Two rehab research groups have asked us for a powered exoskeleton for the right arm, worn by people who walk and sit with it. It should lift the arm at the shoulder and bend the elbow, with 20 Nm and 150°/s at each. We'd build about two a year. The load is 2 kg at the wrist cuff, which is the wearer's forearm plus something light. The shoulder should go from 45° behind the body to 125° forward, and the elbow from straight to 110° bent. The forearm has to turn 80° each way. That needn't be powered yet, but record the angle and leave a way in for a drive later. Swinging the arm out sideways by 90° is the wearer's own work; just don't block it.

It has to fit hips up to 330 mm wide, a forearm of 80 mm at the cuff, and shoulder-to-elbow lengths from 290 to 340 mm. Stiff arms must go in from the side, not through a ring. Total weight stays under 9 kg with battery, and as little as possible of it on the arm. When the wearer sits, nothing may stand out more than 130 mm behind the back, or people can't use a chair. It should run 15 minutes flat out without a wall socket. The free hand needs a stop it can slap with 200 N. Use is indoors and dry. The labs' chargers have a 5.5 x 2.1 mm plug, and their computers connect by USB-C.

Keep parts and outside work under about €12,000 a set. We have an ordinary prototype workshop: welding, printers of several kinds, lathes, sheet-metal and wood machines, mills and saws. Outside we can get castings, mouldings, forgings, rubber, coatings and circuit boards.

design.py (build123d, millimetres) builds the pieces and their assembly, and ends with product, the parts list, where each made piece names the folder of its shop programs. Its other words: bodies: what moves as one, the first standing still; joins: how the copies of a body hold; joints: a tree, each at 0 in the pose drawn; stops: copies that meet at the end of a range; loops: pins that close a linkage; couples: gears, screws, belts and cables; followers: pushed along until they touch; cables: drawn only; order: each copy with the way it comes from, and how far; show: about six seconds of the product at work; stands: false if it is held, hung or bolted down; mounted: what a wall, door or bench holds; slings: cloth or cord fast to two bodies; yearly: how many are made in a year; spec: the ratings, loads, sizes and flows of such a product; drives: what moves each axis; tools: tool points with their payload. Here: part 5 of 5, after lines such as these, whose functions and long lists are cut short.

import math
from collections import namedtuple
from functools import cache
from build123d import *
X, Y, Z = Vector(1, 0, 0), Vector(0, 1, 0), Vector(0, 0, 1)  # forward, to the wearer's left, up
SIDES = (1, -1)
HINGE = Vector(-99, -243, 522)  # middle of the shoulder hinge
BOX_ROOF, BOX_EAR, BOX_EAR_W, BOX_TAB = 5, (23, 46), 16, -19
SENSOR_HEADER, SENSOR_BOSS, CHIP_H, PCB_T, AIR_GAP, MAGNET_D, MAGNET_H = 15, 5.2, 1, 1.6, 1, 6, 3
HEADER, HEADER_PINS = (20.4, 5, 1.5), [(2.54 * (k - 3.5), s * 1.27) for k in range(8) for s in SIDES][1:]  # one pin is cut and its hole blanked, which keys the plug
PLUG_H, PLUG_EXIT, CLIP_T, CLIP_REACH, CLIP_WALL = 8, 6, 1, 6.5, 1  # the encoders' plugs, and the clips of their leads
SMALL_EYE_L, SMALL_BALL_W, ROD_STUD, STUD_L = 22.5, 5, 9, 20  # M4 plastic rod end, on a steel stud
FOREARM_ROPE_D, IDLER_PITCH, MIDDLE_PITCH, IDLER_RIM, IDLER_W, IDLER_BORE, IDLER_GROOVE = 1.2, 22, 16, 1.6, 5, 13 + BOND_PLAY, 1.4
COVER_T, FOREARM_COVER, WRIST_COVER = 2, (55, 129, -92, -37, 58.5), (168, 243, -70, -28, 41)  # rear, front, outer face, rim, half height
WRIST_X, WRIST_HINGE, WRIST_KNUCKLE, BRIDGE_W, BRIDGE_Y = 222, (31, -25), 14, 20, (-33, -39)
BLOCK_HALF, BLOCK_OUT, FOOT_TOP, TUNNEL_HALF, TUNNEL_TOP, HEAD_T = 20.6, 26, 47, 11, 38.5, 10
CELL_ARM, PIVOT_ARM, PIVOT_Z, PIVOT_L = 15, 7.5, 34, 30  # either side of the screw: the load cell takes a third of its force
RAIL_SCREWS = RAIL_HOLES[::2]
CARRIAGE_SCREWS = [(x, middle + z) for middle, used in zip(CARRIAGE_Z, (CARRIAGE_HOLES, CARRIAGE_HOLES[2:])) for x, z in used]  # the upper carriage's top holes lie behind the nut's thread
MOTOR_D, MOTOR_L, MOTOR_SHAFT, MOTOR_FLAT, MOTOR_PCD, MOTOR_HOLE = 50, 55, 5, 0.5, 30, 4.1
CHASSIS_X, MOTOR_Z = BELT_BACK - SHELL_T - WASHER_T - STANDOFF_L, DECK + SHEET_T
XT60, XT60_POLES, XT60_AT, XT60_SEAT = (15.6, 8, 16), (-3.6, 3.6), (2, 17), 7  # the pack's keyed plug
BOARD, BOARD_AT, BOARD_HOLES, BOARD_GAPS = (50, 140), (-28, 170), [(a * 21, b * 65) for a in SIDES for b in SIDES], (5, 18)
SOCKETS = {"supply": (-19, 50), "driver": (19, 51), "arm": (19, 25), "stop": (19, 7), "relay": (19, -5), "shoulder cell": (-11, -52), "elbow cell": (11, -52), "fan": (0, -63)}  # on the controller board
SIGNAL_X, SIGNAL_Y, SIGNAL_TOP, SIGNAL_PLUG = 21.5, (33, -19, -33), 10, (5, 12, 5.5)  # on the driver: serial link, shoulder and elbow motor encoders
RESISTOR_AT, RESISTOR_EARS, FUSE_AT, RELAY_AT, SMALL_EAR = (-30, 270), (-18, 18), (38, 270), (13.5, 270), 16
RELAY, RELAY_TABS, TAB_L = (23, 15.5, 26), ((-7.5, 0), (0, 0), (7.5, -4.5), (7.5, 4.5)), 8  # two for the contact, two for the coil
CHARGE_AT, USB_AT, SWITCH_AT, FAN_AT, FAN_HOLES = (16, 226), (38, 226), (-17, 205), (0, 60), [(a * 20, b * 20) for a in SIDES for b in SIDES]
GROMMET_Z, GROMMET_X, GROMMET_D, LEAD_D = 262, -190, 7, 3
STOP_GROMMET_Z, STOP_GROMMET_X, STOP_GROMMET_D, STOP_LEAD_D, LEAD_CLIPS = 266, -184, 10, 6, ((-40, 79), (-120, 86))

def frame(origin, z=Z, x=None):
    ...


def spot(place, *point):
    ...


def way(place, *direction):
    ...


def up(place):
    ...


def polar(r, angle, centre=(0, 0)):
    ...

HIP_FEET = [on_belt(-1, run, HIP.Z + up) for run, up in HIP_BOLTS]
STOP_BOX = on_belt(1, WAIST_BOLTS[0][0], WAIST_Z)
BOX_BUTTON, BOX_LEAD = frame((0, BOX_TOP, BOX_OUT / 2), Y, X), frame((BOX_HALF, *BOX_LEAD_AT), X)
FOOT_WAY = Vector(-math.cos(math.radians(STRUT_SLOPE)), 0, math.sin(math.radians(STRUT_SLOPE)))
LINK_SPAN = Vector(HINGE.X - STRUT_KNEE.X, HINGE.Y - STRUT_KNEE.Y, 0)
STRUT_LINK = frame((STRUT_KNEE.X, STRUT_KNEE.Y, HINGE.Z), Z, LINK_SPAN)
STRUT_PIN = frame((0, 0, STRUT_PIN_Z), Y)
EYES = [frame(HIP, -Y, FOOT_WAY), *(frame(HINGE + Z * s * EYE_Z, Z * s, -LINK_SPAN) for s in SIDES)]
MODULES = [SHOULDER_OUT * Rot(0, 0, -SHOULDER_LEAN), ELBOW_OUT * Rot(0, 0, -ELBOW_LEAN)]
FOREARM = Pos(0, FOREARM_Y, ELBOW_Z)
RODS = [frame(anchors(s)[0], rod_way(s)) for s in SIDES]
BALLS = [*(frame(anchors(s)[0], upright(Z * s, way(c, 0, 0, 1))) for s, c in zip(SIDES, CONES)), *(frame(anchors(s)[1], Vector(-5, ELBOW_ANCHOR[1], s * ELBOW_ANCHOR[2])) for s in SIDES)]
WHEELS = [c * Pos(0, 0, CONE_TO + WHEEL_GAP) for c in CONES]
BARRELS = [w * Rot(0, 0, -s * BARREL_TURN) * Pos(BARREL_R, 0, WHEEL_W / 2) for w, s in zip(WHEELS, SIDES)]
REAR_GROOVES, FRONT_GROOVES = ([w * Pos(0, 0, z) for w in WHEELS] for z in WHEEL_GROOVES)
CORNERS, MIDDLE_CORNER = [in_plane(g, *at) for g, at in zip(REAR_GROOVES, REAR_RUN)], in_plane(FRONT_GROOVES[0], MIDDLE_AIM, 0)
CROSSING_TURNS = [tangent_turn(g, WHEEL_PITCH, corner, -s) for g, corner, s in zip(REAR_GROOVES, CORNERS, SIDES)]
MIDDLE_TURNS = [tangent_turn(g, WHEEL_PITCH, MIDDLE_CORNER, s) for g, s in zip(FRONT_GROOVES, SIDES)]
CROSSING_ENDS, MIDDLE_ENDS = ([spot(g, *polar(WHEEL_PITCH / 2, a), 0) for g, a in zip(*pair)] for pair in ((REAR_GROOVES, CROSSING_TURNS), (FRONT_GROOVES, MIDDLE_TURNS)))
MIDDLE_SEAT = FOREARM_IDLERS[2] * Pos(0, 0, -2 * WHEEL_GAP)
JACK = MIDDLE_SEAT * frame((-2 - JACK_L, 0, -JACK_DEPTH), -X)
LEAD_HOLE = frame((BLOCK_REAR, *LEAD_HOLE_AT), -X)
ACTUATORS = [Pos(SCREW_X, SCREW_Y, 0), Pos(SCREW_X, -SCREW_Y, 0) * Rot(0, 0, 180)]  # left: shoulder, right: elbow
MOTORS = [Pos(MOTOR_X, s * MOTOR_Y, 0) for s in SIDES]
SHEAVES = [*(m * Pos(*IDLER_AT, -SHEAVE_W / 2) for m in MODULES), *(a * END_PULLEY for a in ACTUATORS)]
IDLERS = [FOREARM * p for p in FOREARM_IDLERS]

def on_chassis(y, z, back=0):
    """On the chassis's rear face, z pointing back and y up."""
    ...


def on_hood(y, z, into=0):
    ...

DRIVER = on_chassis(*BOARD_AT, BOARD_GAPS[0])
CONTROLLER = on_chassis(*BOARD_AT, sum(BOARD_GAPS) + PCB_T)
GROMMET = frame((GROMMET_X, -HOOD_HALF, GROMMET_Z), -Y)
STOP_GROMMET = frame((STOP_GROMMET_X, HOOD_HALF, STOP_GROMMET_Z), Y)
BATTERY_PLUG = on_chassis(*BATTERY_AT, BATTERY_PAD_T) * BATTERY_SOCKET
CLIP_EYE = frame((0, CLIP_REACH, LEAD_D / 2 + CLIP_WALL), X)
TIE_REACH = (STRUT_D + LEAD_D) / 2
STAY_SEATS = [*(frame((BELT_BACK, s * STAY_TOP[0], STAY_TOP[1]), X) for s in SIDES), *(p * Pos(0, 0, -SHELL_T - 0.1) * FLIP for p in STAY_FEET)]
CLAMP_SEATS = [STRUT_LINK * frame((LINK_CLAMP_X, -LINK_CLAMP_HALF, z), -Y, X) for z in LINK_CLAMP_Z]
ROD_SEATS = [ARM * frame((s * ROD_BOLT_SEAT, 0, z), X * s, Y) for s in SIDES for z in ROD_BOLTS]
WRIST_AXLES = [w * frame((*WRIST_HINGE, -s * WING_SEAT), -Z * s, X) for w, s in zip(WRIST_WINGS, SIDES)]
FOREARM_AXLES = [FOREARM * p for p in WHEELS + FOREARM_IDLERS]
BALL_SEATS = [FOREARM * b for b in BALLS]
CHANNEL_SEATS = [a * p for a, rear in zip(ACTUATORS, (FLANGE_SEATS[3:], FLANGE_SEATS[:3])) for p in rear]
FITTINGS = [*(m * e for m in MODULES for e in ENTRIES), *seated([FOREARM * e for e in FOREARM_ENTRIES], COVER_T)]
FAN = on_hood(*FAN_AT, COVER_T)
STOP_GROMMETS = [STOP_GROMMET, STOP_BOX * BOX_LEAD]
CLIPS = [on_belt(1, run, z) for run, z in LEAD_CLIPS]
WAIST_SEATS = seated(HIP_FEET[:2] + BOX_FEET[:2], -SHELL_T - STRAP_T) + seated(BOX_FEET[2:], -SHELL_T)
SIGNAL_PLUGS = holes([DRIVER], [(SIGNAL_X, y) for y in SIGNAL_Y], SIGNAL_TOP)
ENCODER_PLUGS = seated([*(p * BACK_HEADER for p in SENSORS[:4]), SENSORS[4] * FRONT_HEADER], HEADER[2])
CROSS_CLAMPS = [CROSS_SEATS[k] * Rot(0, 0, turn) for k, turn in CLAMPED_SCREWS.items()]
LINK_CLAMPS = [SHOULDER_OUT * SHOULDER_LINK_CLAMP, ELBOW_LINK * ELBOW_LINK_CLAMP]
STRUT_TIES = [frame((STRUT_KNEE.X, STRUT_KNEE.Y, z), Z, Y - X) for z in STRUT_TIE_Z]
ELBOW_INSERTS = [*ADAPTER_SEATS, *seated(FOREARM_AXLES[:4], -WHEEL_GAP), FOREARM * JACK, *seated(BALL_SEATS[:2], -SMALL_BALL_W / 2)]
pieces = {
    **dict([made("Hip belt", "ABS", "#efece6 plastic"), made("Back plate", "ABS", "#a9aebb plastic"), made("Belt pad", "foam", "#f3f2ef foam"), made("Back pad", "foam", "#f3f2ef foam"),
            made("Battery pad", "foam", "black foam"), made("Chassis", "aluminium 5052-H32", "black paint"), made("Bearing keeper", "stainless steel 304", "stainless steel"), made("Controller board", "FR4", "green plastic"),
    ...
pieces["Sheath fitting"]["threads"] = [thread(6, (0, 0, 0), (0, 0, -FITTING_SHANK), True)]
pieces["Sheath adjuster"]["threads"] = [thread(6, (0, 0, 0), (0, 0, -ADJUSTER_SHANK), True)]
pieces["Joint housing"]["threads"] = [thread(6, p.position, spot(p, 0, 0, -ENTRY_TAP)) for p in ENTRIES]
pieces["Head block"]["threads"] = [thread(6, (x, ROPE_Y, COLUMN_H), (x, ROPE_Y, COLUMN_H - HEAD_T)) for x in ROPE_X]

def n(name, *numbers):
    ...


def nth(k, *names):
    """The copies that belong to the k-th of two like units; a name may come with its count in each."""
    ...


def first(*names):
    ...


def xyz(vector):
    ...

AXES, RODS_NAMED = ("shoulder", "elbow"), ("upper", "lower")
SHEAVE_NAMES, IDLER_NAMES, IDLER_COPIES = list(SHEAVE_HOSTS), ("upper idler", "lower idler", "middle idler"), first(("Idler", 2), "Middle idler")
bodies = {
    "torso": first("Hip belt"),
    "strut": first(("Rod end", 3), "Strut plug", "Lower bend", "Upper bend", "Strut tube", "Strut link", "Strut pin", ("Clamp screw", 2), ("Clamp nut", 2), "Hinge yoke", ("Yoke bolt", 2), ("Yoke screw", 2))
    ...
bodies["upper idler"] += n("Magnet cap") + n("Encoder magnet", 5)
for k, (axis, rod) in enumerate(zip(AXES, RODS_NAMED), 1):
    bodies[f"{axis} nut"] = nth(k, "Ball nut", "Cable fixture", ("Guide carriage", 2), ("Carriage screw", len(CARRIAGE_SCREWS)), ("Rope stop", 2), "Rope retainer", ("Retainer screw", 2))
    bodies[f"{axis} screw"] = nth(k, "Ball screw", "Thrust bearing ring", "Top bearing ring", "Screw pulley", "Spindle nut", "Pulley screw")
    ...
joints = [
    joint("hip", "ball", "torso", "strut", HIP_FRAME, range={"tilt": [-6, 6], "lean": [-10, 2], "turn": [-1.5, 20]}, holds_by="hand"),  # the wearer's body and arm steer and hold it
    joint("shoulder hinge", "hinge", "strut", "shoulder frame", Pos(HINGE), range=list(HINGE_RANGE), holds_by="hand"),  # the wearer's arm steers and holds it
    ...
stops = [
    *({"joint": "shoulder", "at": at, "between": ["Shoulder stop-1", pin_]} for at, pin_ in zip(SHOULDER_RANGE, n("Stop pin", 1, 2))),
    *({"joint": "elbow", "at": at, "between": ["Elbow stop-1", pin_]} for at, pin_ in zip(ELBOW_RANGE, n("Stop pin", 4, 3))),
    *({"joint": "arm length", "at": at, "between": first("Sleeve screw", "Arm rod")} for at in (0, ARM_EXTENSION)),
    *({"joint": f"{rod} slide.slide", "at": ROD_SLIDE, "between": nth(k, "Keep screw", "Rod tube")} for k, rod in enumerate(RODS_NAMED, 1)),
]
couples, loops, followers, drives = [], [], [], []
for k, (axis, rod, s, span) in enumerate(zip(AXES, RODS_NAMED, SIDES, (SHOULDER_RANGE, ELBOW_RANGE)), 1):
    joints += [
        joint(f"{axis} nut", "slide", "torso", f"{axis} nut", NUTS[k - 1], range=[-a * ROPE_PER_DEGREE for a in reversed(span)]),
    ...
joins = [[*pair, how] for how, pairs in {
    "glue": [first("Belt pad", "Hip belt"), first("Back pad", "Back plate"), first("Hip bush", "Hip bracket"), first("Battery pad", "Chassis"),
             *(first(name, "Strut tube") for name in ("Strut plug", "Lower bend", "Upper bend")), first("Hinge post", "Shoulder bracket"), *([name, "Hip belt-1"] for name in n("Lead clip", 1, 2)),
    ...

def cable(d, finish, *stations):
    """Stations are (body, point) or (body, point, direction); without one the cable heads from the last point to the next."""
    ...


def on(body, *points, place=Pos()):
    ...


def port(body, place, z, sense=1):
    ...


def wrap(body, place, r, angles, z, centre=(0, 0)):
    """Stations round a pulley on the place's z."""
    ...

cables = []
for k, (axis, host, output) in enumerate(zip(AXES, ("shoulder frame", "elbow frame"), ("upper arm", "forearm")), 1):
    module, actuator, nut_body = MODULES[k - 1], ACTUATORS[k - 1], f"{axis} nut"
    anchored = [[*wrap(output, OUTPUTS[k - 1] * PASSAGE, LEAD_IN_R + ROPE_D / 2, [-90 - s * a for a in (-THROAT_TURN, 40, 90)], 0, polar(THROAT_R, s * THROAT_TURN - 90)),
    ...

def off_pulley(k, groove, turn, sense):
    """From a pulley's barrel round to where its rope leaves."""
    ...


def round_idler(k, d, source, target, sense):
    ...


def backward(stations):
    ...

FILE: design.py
cables += [
    cable(FOREARM_ROPE_D, "steel", *off_pulley(0, FRONT_GROOVES[0], MIDDLE_TURNS[0], -1), *round_idler(2, MIDDLE_PITCH, *MIDDLE_ENDS, 1), *backward(off_pulley(1, FRONT_GROOVES[1], MIDDLE_TURNS[1], 1))),
    cable(FOREARM_ROPE_D, "steel", *off_pulley(0, REAR_GROOVES[0], CROSSING_TURNS[0], 1), *round_idler(1, IDLER_PITCH, CROSSING_ENDS[0], CORNERS[1], -1), *round_idler(0, IDLER_PITCH, CORNERS[0], CROSSING_ENDS[1], -1),
          *backward(off_pulley(1, REAR_GROOVES[1], CROSSING_TURNS[1], -1))),
]


def lead(d, colour, start, *between):
    """A lead inside the back unit; its ends are (point, direction)."""
    return cable(d, f"{colour} plastic", ("torso", *start), *on("torso", *between[:-1]), ("torso", *between[-1]))


def socket(name, sense=1, pin=(0, 0)):
    return spot(CONTROLLER, SOCKETS[name][0] + pin[0], SOCKETS[name][1] + pin[1], PCB_T), -X * sense


def terminal(y, z):
    """The last stations of a core that comes forward beside the battery and turns into one of the driver's side terminals."""
    return (CHASSIS_X - 21, y, z), (spot(DRIVER, -24.5, z - BOARD_AT[1], 7), -Y)


def header(k):
    return spot(SIGNAL_PLUGS[k], -SIGNAL_PLUG[0] / 2, 0, 3.5), -Y

def encoder(k, x, y, sense=1):
    """Where a lead leaves an encoder's plug: at an end (x) or a side (y)."""
    return spot(ENCODER_PLUGS[k], x * HEADER[0] / 2, y * HEADER[1] / 2, PLUG_EXIT), way(ENCODER_PLUGS[k], x, y, 0) * sense


def clamped(body, place, sense=1):
    return [port(body, place * CLIP_EYE, z * sense, sense) for z in (-3, 3)]


SUPPLY_PLUS, SUPPLY_MINUS = (spot(DRIVER, x, 69.5, 7) for x in (-4.5, 4.5))
SWITCH_IN, SWITCH_OUT = (spot(on_hood(*SWITCH_AT), 0, y, -17.1) for y in (3.5, -3.5))
BATTERY_PLUS, BATTERY_MINUS = ([port("torso", BATTERY_PLUG * Pos(x, 0), z) for z in (0, XT60[2])] for x in XT60_POLES)

FUSE_OUT, CHARGE_PLUS, CHARGE_MINUS = spot(on_chassis(*FUSE_AT), 8, 0, 24), *(spot(on_hood(*CHARGE_AT), 0, y, -13) for y in (2, -2))
STOP_CORES = [[spot(p, s * 1.3, 0, -COVER_T - 7) for s in SIDES] for p in STOP_GROMMETS]
RELAY_IN, RELAY_OUT, *COIL = (spot(on_chassis(*RELAY_AT), x, y, RELAY[2] + TAB_L) for x, y in RELAY_TABS)
BUTTON = STOP_BOX * BOX_BUTTON
LOOP = frame((-86, -258, 356), Y, X)  # one turn of 42 in the lead behind the upper arm, which closes to 23 as the arm is let out
SERVICE_LOOP = [station for a in range(0, 361, 45) for station in wrap("upper arm" if a < 135 else "elbow frame", LOOP, 21, (a, a + 1), -a / 72)[:1]]

# Supply: the battery (22.2 V, 12 A with both joints at full power) feeds a 15 A fuse, main switch, drive relay and driver in series, on 1.5 mm2 leads. The charge socket (25.2 V, 2 A) lies between fuse and main switch.
#   Each motor (limited to 12 A at the shoulder and 17 A at the elbow, 920 and 1,300 N at the nut) has three 1.5 mm2 cores from its half of the driver, and its encoder a flat lead to the lower half;
#   the brake resistor hangs on the driver's chopper by a two-core lead.
# Stop: the button, on its two-core lead along the belt, feeds the relay's coil (46 mA) and the pre-charge, so it cuts both drives whatever the controller does. Releasing it starts nothing: at the host's command
#   the controller charges the driver's capacitors through 22 ohm (1.1 A, 0.4 s) and only then closes the relay. It reads the voltage behind button and relay, and refuses to run on a welded contact.
# 5 V, 1 A: from the converter on the controller board, which is fed behind the main switch. It supplies the controller, the fan (0.2 A), both load cells and their amplifiers,
#   and the encoders of shoulder, elbow and forearm, chained on one six-core lead. The driver has one of the controller's serial ports, by a flat lead, and the host another, through the data socket. There are no brakes.
# The encoders' lead is clamped before and behind each plug, and between its clamps it is longer than the joint needs at either end of its range.
# Each lead to the centre cover has a loop that lets the cover off by 90, and a plug or push-on tab.
cables += [
    cable(2.5, "red plastic", *BATTERY_PLUS, ("torso", spot(on_chassis(*FUSE_AT), 0, -6, 18), Z)),
    lead(2.5, "red", (FUSE_OUT, -X), (-212, 27, 264), (-216, 6, 260), (-218, -34, 256), (-226, -50, 236), (-222, -38, 214), (-212, -25, 210), (SWITCH_IN, -X)),
    lead(2.5, "red", (SWITCH_OUT, X), (-212, -8, 194), (-221, -2, 182), (-230, -2, 194), (-228, -2, 240), (-217, 14, 266), (RELAY_IN, X)),
    lead(2.5, "red", (RELAY_OUT, -X), (-211, 12, 263), (-204, 6, 256), (-190, -17, 255), (SUPPLY_PLUS, -Z)),
    *(lead(1.5, "red", (core, -Y), (-190, 54, 259 - pin), (-203, 44, 254 - pin), (-214, 10, 248 - pin), (-216, -36 + pin, 244 - pin), (-217, -44 + pin, 225), (-216, -44 + pin, 190 + pin), socket("stop", -1, (0, pin)))
      for core, pin in zip(STOP_CORES[0], (-1.25, 1.25))),
    *(lead(1.2, "blue", (tab, -X), (-210, -4, 265 + pin), (-212, -30 + pin, 259 + pin), (-220, -49 + pin, 238), (-221, -49 + pin, 186 + pin), socket("relay", -1, (0, pin))) for tab, pin in zip(COIL, (-2.5, 0))),
    lead(1.2, "red", (SUPPLY_PLUS, Z), (-190, -27, 249), (-205, -38, 250), (-218, -47, 234), (-219, -47, 188), socket("relay", -1, (0, 2.5))),
    cable(STOP_LEAD_D, "white plastic", port("torso", STOP_GROMMET, -COVER_T - 7), port("torso", STOP_GROMMET, 2), *on("torso", (-167, 88, 262), (-160, 97, 232), (-161, 106, 195), (-158, 114, 130), (-145, 118, 96)),
          *(("torso", spot(p, 0, 0, STOP_LEAD_D / 2 + 1.2), way(p, -1, 0, 0)) for p in reversed(CLIPS)), port("torso", STOP_GROMMETS[1], 2, -1), port("torso", STOP_GROMMETS[1], -COVER_T - 7, -1)),
    *(lead(1.5, "red", (core, X), (spot(BUTTON, x, 0, -21), Z)) for core, x in zip(STOP_CORES[1], (0, -4))),
    cable(2.5, "black plastic", *BATTERY_MINUS, *on("torso", (-188, 10, 257), (-182, -20, 257)), ("torso", SUPPLY_MINUS, -Z)),
    lead(1.5, "red", (FUSE_OUT, -X), (-208, 35, 270), (-221, 48, 252), (-230, 51, 208), (-229, 32, 196), (-220, 20, 220), (CHARGE_PLUS, -X)),
    lead(1.5, "black", (SUPPLY_MINUS, Z), (-194, -18, 250), (-220, -4, 244), (-228, 14, 196), (-224, 26, 190), (-220, 17, 212), (CHARGE_MINUS, -X)),
    lead(1, "black", (spot(on_hood(*USB_AT), 0, 0, -14), X), (-220.5, 40, 216), (-224, 42, 196), (-228, 48, 204), (-224, 48, 240), (-216, 30, 262), (-204, -20, 260), (spot(CONTROLLER, 0, 66, PCB_T + 2), -Z)),
    lead(1.5, "red", (SWITCH_OUT, X), (-215, -24, 192), (-226, -30, 158), (-228, -16, 152), (-218, -8, 184), (-209, -9, 212), socket("supply", -1, (0, -1.25))),
    lead(1.5, "black", (SUPPLY_MINUS, Z), (-190, -22, 248), (-204, -11, 242), (-207, -9, 227), socket("supply", -1, (0, 1.25))),
    lead(3, "white", (spot(on_chassis(*RESISTOR_AT), -13.5, 0, 8), Y), (-178, -6, 264), (-176, 3, 252), (-173, 5.5, 215), (-175, 5.5, 184), (spot(DRIVER, -24.5, 0, 7), (-0.2, -1, -0.3))),
    *(lead(2.8, "black", (spot(m, *polar(MOTOR_D / 2, -s * (135 + 7 * c)), MOTOR_Z + 6), (-1, -s, 0.6)), (-221, s * (4.5 + 3 * c), 46), (-221, s * (4.5 + 3 * c), 90), (x - 3 * c, 5.5, z - 12), *terminal(5.5, z + 8 * c))
      for s, m, x, z in zip(SIDES, MOTORS, (-216, -205), (212, 128)) for c in (-1, 0, 1)),
    *(lead(1, "grey", encoder(k + 1, SIDES[k - 1], 0), (x, y, 94), (-189 - apart, -38, 102), (-188.5 - apart, -41, BOARD_AT[1] + SIGNAL_Y[k] - 8), header(k)) for k, x, y, apart in ((1, -181, 0, 1.2), (2, -182, -24, 0))),
    lead(1, "grey", socket("driver"), (-207, -44, 231), (-200, -42, 245), (-190, -41, 238), (-188.5, -41, 211), header(0)),
    *(lead(1.2, colour, (spot(FAN, 15 + pin, 25, -5), Z), (-231, -15 - pin, 112), (-231, -34 - pin, 146), (-226, -48 - pin, 146), (-221, -42 - pin, 120), (-215, -30, 106 + pin), socket("fan", -1, (pin, 0))) for colour, pin in (("red", -1.25), ("black", 1.25))),
    lead(2, "blue", (spot(ACTUATORS[0], CELL_ARM + 3.5, 3.5, TUNNEL_TOP - 4), (1, 1, 0)), (-171.7, 91, 27), (-172, 89, 17), (-178, 68, 16.5), (-195, 56, 16.5), (-222, 52, 16.5), (-230, 46, 40), (-229, 34, 92), (-222, -8, 112), socket("shoulder cell", -1)),
    lead(2, "blue", (spot(ACTUATORS[1], CELL_ARM + 3.5, 3.5, TUNNEL_TOP - 4), (-1, -1, 0)), (-216.3, -91, 27), (-216, -89, 17), (-214, -70, 16), (-222, -54, 16), (-230, -46, 40), (-225, -42, 100), socket("elbow cell", -1)),
    cable(LEAD_D, "black plastic", ("torso", *socket("arm")), *on("torso", (-212, -49, 214), (-208, -50, 244), (-193, -54, 260)), port("torso", GROMMET, -5), port("torso", GROMMET, 3),
          *on("torso", (-193, -100, 266), (-194, -122, 252), (-193, -128, 215)), *on("strut", (-183, -131, 200), (-173, -136, 220)), *(port("strut", p * Pos(TIE_REACH, 0), z) for p in STRUT_TIES for z in (-8, 8)),
          *on("strut", (-156, -135, 459), (-140, -150, 462), (HINGE.X, HINGE.Y, 472)), *on("shoulder frame", (-70, -240, 474)),
          *clamped("shoulder frame", CROSS_CLAMPS[0]), ("shoulder frame", *encoder(0, -1, 0, -1))),
    cable(LEAD_D, "black plastic", ("shoulder frame", *encoder(0, 1, 0)), *clamped("shoulder frame", CROSS_CLAMPS[1]), *on("shoulder frame", (42, -234, 484)), *on("upper arm", (42, -236, 446)), *clamped("upper arm", LINK_CLAMPS[0]),
          *on("upper arm", (-26, -238, 412), (-56, -252, 404)), *SERVICE_LOOP, *clamped("elbow frame", LINK_CLAMPS[1]), *on("elbow frame", (-58.5, -277, 250), (-52, -282, 240)), *clamped("elbow frame", CROSS_CLAMPS[2]), ("elbow frame", *encoder(1, 1, 0, -1))),
    cable(LEAD_D, "black plastic", ("elbow frame", *encoder(1, 0, 1)), *clamped("elbow frame", CROSS_CLAMPS[3]), *on("elbow frame", (6, -288, 172)), *on("forearm", (36, -288, 196)), port("forearm", FOREARM * LEAD_HOLE, 5, -1),
          port("forearm", FOREARM * LEAD_HOLE, -6, -1), ("forearm", *encoder(4, 0, 1, -1))),
]

order = []


def put(names, side=None, travel=40, **more):
    return {"put": names, **({"from": xyz(Vector(side).normalized()), "travel": travel} if side is not None else {}), **more}


def each(name, places, start=1, travel=45, sense=1):
    """One step for each run of copies that come from the same side."""
    steps = []
    for k, place in enumerate(places, start):
        step = put(n(name, k), up(place) * sense, travel)
        if steps and steps[-1]["from"] == step["from"]:
            steps[-1]["put"] += step["put"]
        else:
            steps.append(step)
    return steps


def group(name, *steps):
    order.append({"group": name, "steps": list(steps)})
    return ["@" + name]


def idler_unit(k):
    return group(IDLER_NAMES[k - 1], put([IDLER_COPIES[k - 1]]), put(nth(k, "Idler bearing", "Idler bearing ring"), up(IDLERS[k - 1]), 10))


def sheave_unit(k):
    return group(SHEAVE_NAMES[k - 1], put(n("Sheave", k)), put(n("Sheave bush", k), up(SHEAVES[k - 1]), 10))


def actuator_unit(k):
    a, axis = ACTUATORS[k - 1], AXES[k - 1]
    out, along = way(a, 0, 1, 0), way(a, 1, 0, 0)
    lever_unit = group(f"{axis} lever", put(nth(k, "Sensing lever")), put(nth(k, "Thrust bearing", "Thrust bearing ring"), -Z, 15), put(nth(k, "Bearing keeper"), -Z, 10), put(nth(k, ("Keeper screw", 4)), -Z, 15), put(nth(k, "Load cell"), Z, 15))
    foot_unit = group(f"{axis} foot", put(nth(k, "Foot block")), put(lever_unit, -Z), put(nth(k, "Lever pin"), -out, 45), put(nth(k, "Cell nut"), Z, 10),
                      put(sheave_unit(k + 2), Z), put(nth(k, "End pin"), out, 20))
    head_unit = group(f"{axis} head", put(nth(k, "Head block")), put(nth(k, "Top bearing", "Top bearing ring"), -Z, 15))
    return group(f"{axis} actuator", put(nth(k, "Actuator channel")), put(nth(k, "Guide rail"), out), put(nth(k, ("Rail screw", len(RAIL_SCREWS))), out),
                 *(put([name], Z, 170) for name in nth(k, ("Guide carriage", 2))), put(nth(k, "Cable fixture"), out),
                 put(nth(k, ("Carriage screw", len(CARRIAGE_SCREWS))), out), put(nth(k, "Ball screw", "Ball nut"), -Z, 260), put(nth(k, ("Rope stop", 2)), out, 10), put(nth(k, "Rope retainer"), out, 10),
                 put(nth(k, ("Retainer screw", 2)), out, 15), put(foot_unit, -Z, 60), put(nth(k, "Pillar"), Z, 220), put(head_unit, Z, 20),
                 *each("Channel screw", CHANNEL_SEATS[3 * k - 3:3 * k], 3 * k - 2, 15), put(nth(k, "Screw pulley"), -Z, 25), put(nth(k, "Spindle nut"), -Z, 10), put(nth(k, "Pulley screw"), -along, 12))


def module_unit(k):
    axis, m = AXES[k - 1], MODULES[k - 1]
    lid_side = -up(m)
    drum = group(f"{axis} pulley", put(nth(k, "Joint pulley")), put(nth(k, "Rope ferrule"), up(m), 15), put(nth(k, "Encoder magnet"), lid_side, 10))
    cover = group(f"{axis} lid", put(nth(k, "Joint lid")), put(nth(2 * k, "Joint bearing", "Joint bearing ring"), up(m), 15))
    encoder = group(f"{axis} encoder", put(nth(k, "Encoder cross")), put(nth(k, "Encoder board"), up(m), 15), put(nth(k, ("Encoder screw", 4)), up(m), 15))
    return group(f"{axis} module", put(nth(k, "Joint housing")), put(nth(k, ("Module pin", 2)), lid_side, 25), put(nth(k, ("Stop pin", 2)), up(m), 15),
                 put(nth(2 * k - 1, "Joint bearing", "Joint bearing ring"), lid_side, 20), put(drum, lid_side, 30),
                 put(sheave_unit(k), lid_side, 20), put(cover, lid_side, 20), put(nth(k, ("Lid screw", 4)), lid_side, 25),
                 put(encoder, lid_side, 15), put(nth(k, "Encoder plug", ("Cable clamp", 2)), lid_side, 15), put(nth(k, ("Cross screw", 4)), lid_side, 20), *each("Sheath fitting", FITTINGS[2 * k - 2:2 * k], 2 * k - 1, 20))


encoder_unit = group("motor encoders", put(n("Encoder shelf")), put(n("Encoder board", 3, 4), -Z, 15), put(n("Encoder screw", *range(9, 17)), -Z, 15), put(n("Encoder plug", 3, 4), Z, 15))
hood_unit = group("hood", put(n("Centre cover")), put(n("Fan"), X, 25), put(first(("Fan screw", 4)), -X, 15), put(n("Main switch"), -X, 25), put(n("Grommet"), -Y, 10), put(n("Large grommet"), Y, 10),
                  put(n("Charge socket"), -X, 20), put(n("Charge nut"), X, 20), put(n("Data socket"), -X, 20), put(n("Data nut"), X, 20))
stop_unit = group("stop box", put(n("Stop box")), put(n("Stop button"), Z, 30), put(n("Button nut"), path=[[0, 0, BOX_ROOF - 23], [0, -35, 0]]), put(n("Large grommet", 2), -X, 10), put(n("Lead tie", 2), in_place="tied"))
back_unit = group(
    "back unit", put(n("Chassis")), put(first(("Standoff", 6)), -X, 20), put(actuator_unit(1), Y, 80), put(actuator_unit(2), -Y, 80), put(first(("Chassis screw", 6)), X, 20),
    *(step for k in (1, 2) for step in (put(nth(k, "Motor stator", "Motor rotor"), Z, 260), put(nth(k, ("Motor screw", 4)), -Z, 25), put(nth(k, "Motor pulley"), -Z, 25), put(n("Pulley screw", k + 2), -X, 15),
                                        put(nth(k, "Toothed belt"), in_place="wound"), put(n("Encoder magnet", k + 2), Z, 10))),
    put(encoder_unit, Z, 200), put(first(("Shelf screw", 3)), X, 15), put(n("Battery pad"), -X, 60), put(n("Battery"), -X, 60), put(n("Battery holder"), -X, 60), put(first("Brake resistor", "Fuse holder", "Drive relay"), -X, 60), put(first(("Mounting screw", 6)), -X, 60),
    put(n("Battery plug"), path=[[0, 0, XT60_SEAT + 3], [-60, 0, XT60_SEAT + 3]]),
    put(first(("Short spacer", 4)), -X, 60), put(n("Motor driver"), -X, 60), put(first(("Signal plug", 3)), -X, 60), put(first(("Long spacer", 4)), -X, 60), put(n("Controller board"), -X, 60), put(first(("Board screw", 4)), -X, 60),
    put(first(("Lock nut", 4)), Z, 15), put(first(("Sheath adjuster", 4)), Z, 25), put(n("Left column"), Y, 130), put(n("Right column"), -Y, 130), put(first(("Column screw", 4)), Z, 15), put(first(("Foot screw", 4)), -Z, 30),
    put(hood_unit, -X, 90), put(first("Cable tie", "Lead tie"), in_place="tied"), put(first(("Cover screw", 4)), -X, 30))

plungers = [group(f"{rod} plunger", put(nth(k, "Inner rod")), put(nth(k, "Keep screw"), -up(RODS[k - 1]), 15), put(nth(k + 2, "Rod stud"), up(RODS[k - 1]), 15)) for k, rod in enumerate(RODS_NAMED, 1)]
rod_units = [group(f"{rod} rod", put(nth(k, "Rod tube")), put(plungers[k - 1], -up(r), 105), put(nth(k, "Rod plug"), -up(r), 15), put(nth(k, "Rod stud"), -up(r), 15), put(nth(k, "Tube liner"), -up(r), 40))
             for k, (rod, r) in enumerate(zip(RODS_NAMED, RODS), 1)]
wheel_units = [group(f"{rod} rod pulley", put(nth(k, "Rod pulley")), *(put(nth(ring_, "Pulley bearing", "Pulley bearing ring"), -up(WHEELS[k - 1]), 12) for ring_ in (2 * k, 2 * k - 1)))
               for k, rod in enumerate(RODS_NAMED, 1)]
pushed_in = {name: xyz(up(r) * -(ROD_STUD + 0.5)) for k, r in enumerate(RODS, 1) for name in nth(k, "Inner rod", "Keep screw") + nth(k + 2, "Rod stud")}
guide_unit = group("wrist guide", put(n("Wrist piece")), *each("Insert", BALL_SEATS[2:], 12, 25),
                   *(step for k in (3, 4) for step in (put(nth(k, "Small rod end", "Small ball"), up(BALLS[k - 1]) + X, 30), put(nth(k, "Rod-end screw"), up(BALLS[k - 1]), 25))))
cuff_unit = group("wrist cuff", put(n("Wrist bridge")), put(n("Wrist wing", 1), Z), put(n("Wrist wing", 2), -Z), *each("Wing nut", WRIST_AXLES, 1, 10, -1), *each("Wing bolt", WRIST_AXLES))
wrist_hood = group("wrist hood", put(n("Wrist cover")), put(n("Insert", 14, 15), Y, 25))
out = up(IDLERS[0])
reader = group("forearm encoder", put(n("Encoder stand")), put(n("Forearm encoder"), out, 15), put(nth(5, ("Encoder screw", 4)), out, 10), put(n("Encoder plug", 5), -out, 15))
forearm_unit = group(
    "forearm module", put(n("Elbow piece")), *each("Insert", ELBOW_INSERTS, 1, 15), put(n("Fitting insert", 1, 2), -X, 15), put(n("Axle nut"), way(MIDDLE_SEAT, 1, 0, 0), 15), put(n("Axle washer"), up(MIDDLE_SEAT), 10),
    *each("Axle spacer", FOREARM_AXLES, 1, 10),
    *(step for k in (1, 2) for step in (put(nth(k, "Small rod end", "Small ball"), up(BALLS[k - 1]), 25), put(nth(k, "Rod-end screw"), up(BALLS[k - 1]), 20), put(wheel_units[k - 1], up(WHEELS[k - 1]), 12))),
    *(put(idler_unit(k), up(p), 15) for k, p in enumerate(IDLERS, 1)), *each("Pulley axle", FOREARM_AXLES[:2], 1, 20), *each("Axle screw", FOREARM_AXLES[2:4], 1, 15), put(n("Middle axle"), up(MIDDLE_SEAT), 25),
    *(put(n("Rope barrel", k), up(p), 12) for k, p in enumerate(BARRELS, 1)), put(n("Tension screw"), up(JACK), 15), *each("Pulley shield", FOREARM_AXLES[:2], 1, 15),
    *(put(unit_, up(r), 45) for unit_, r in zip(rod_units, RODS)), put(guide_unit, X, 30, aside=pushed_in),
    put(n("Magnet cap"), out, 15), put(n("Encoder magnet", 5), out, 10), put(reader, out, 20), put(first(("Stand screw", 4)), out, 25),
    put(n("Cable tie", 2), in_place="tied"), put(n("Forearm cover"), -Y, 70), put(n("Sheath fitting", 5, 6), -X, 20), put(wrist_hood, -Y, 60), put(cuff_unit, Y, 40), put(n("Wrist screw", 1, 2), Y, 25))
adapter_unit = group("adapter", put(n("Forearm adapter")), put(nth(2, ("Output dowel", 4)), Y, 15), put(first(("Post nut", 4)), -Y, 10), put(first("Upper wing", "Lower wing"), Y, 20), put(first(("Post screw", 4)), path=[[0, 26, 0], [-70, 26, 0]]))
elbow_unit = group(
    "elbow unit", put(n("Cuff carrier")), put(n("Arm wing", 1), X), put(n("Arm wing", 2), -X), put(n("Arm sleeve", 1, 2), Z, 85), put(n("Elbow link"), -Z), put(module_unit(2), -Z, 120),
    put(nth(2, ("Mount nut", 4)), Y, 15), put(first(("Elbow bolt", 4)), -Y), put(n("Elbow stop"), Y, 25), put(adapter_unit, Y, 25), put(nth(2, ("Output screw", 4)), Y, 25), put(forearm_unit, -Y, 150),
    put(first(("Adapter screw", 4)), Y, 25))
link_unit = group("upper arm", put(n("Shoulder link")), put(first(("Output dowel", 4)), -Y, 15), put(first(("Rod nut", 4)), Y, 25), put(n("Arm rod", 1, 2), -Z, 50), *each("Rod bolt", ROD_SEATS, 1, 30))
bracket_unit = group("bracket", put(n("Shoulder bracket")), put(n("Long insert", 1, 2), -X, 15), put(n("Hinge post"), -Z, 45), put(n("Hinge cap"), -X, 25), put(n("Cap screw", 1, 2), -X, 25))
arm_unit = group(
    "arm", put(module_unit(1)), put(bracket_unit, Y, 40), put(first(("Shoulder bolt", 4)), Y), put(first(("Mount nut", 4)), -Y, 15), put(n("Shoulder stop"), -Y, 15), put(link_unit, -Y, 60), put(first(("Output screw", 4)), -Y, 25),
    put(elbow_unit, -Z, 110), put(n("Sleeve screw", 1, 2), Y, 15), put(n("Carrier nut", 1, 2), -Y, 15), put(n("Carrier washer", 1, 2), Y, 15), put(n("Carrier screw", 1, 2), Y, 25))
ahead = LINK_SPAN.normalized()
yoke_unit = group("yoke", put(n("Hinge yoke")), put(nth(2, "Rod end", "Rod-end ball"), ahead, 25), put(nth(3, "Rod end", "Rod-end ball"), ahead, 25), put(n("Yoke bolt", 1, 2), -ahead, 30))
foot_unit = group("strut foot", put(n("Strut plug")), put(first("Rod end", "Rod-end ball"), -FOOT_WAY))  # screwed tight first; the plug is then turned in its glue until the eye lies square to the hip bolt
frame_unit = group(
    "arm frame", put(n("Strut tube")), *(put(n(name), along="Strut tube-1") for name in ("Upper bend", "Lower bend")), put(foot_unit, -FOOT_WAY),
    put(n("Strut link"), Z, 80), put(n("Strut pin"), up(STRUT_LINK * STRUT_PIN), 30), put(n("Clamp nut", 1, 2), -up(CLAMP_SEATS[0]), 15), *each("Clamp screw", CLAMP_SEATS), put(n("Long insert", 3, 4), ahead, 25),
    put(yoke_unit, ahead, 25), put(n("Yoke screw", 1, 2), ahead, 25), put(arm_unit, X, 60), *each("Hinge screw", EYES[1:]),
    *each("Cable clamp", LINK_CLAMPS, 5, 10), *each("Clip screw", LINK_CLAMPS, 1, 12), put(first(("Strut tie", 2)), in_place="tied"))
hip_unit = group("hip bracket", put(n("Hip bracket")), put(n("Hip bush"), Y, 20))
order += [
    put(n("Hip belt")), put(n("Back plate"), -X), put(n("Left stay"), (-1, 1, 0)), put(n("Right stay"), (-1, -1, 0)), *each("Stay screw", STAY_SEATS, 1, 25), *each("Stay nut", STAY_SEATS, 1, 15, -1),
    put(hip_unit, -Y), *each("Hip screw", HIP_FEET, 1, 25), *each("Hip nut", HIP_FEET[2:], 1, 15, -1), put(stop_unit, Y), put(first(("Box screw", 4)), Y, 25),
    put(n("Waist strap", 1, 2), in_place="threaded"), *each("Strap washer", WAIST_SEATS, 1, 8, -1), *each("Strap nut", WAIST_SEATS, 1, 6, -1), *each("Lead clip", CLIPS, 1, 15),
    put(first(("Belt limiter", 4), ("Plate limiter", 2)), -X, 15), put(back_unit, -X), put(first(("Large washer", 6)), X, 10), put(first(("Belt bolt", 4), ("Plate bolt", 2)), X),
    put(n("Belt pad"), Z, 140), put(n("Back pad"), X, 60), put(frame_unit, -Y, 120), put(n("Hip bolt"), -Y), *(put(n(name), in_place="threaded") for name in ("Arm strap", "Forearm strap", "Wrist strap")),
]

product = {
    "name": "Cable-driven right-arm exoskeleton",
    "yearly": 2,  # a research prototype; an estimate
    "pieces": pieces,
    "bodies": bodies,
    "joins": joins,
    "joints": joints,
    "stops": stops,
    "loops": loops,
    "couples": couples,
    "followers": followers,
    "slings": [["Arm strap-1", "front wing", "rear wing"], ["Wrist strap-1", "upper wrist wing", "lower wrist wing"]],
    "drives": drives,
    "tools": [{"on": "Wrist bridge-1", "at": xyz(spot(FOREARM, WRIST_X, 0, 0)), "payload_kg": 2}],  # the wearer's forearm with a light load, an estimate
    "cables": cables,
    "order": order,  # ropes and leads go in as their ways are closed, and the column covers come off again for hooking in and tensioning the ropes
    "show": [
        {"move": {"shoulder": 45, "elbow": -40, "forearm rotation": -80}, "seconds": 1.2},
        {"move": {"shoulder": 115, "elbow": -80, "forearm rotation": 0}, "seconds": 1.2},
        {"move": {"shoulder": 75, "elbow": -45, "shoulder hinge": -65}, "seconds": 1.2},
        {"move": {"shoulder": 30, "elbow": 30, "forearm rotation": 80, "shoulder hinge": 10}, "seconds": 1.5},
        {"move": {"shoulder": 0, "elbow": 0, "forearm rotation": 0, "shoulder hinge": 0}, "seconds": 1},
    ],
    "stands": False,
    "mounted": ["Hip belt-1", "Back plate-1"],  # the wearer's hips and back carry these, held to them by the waist strap
    "spec": {"grams": 7700, "volts": 22.2, "watts": 260,
             "loads": [*({"joint": axis, "newton_metres": 20} for axis in AXES), {"on": "Stop button-1", "newtons": 200, "way": [0, 0, -1], "at": xyz(spot(BUTTON, 0, 0, 13))}]},
}
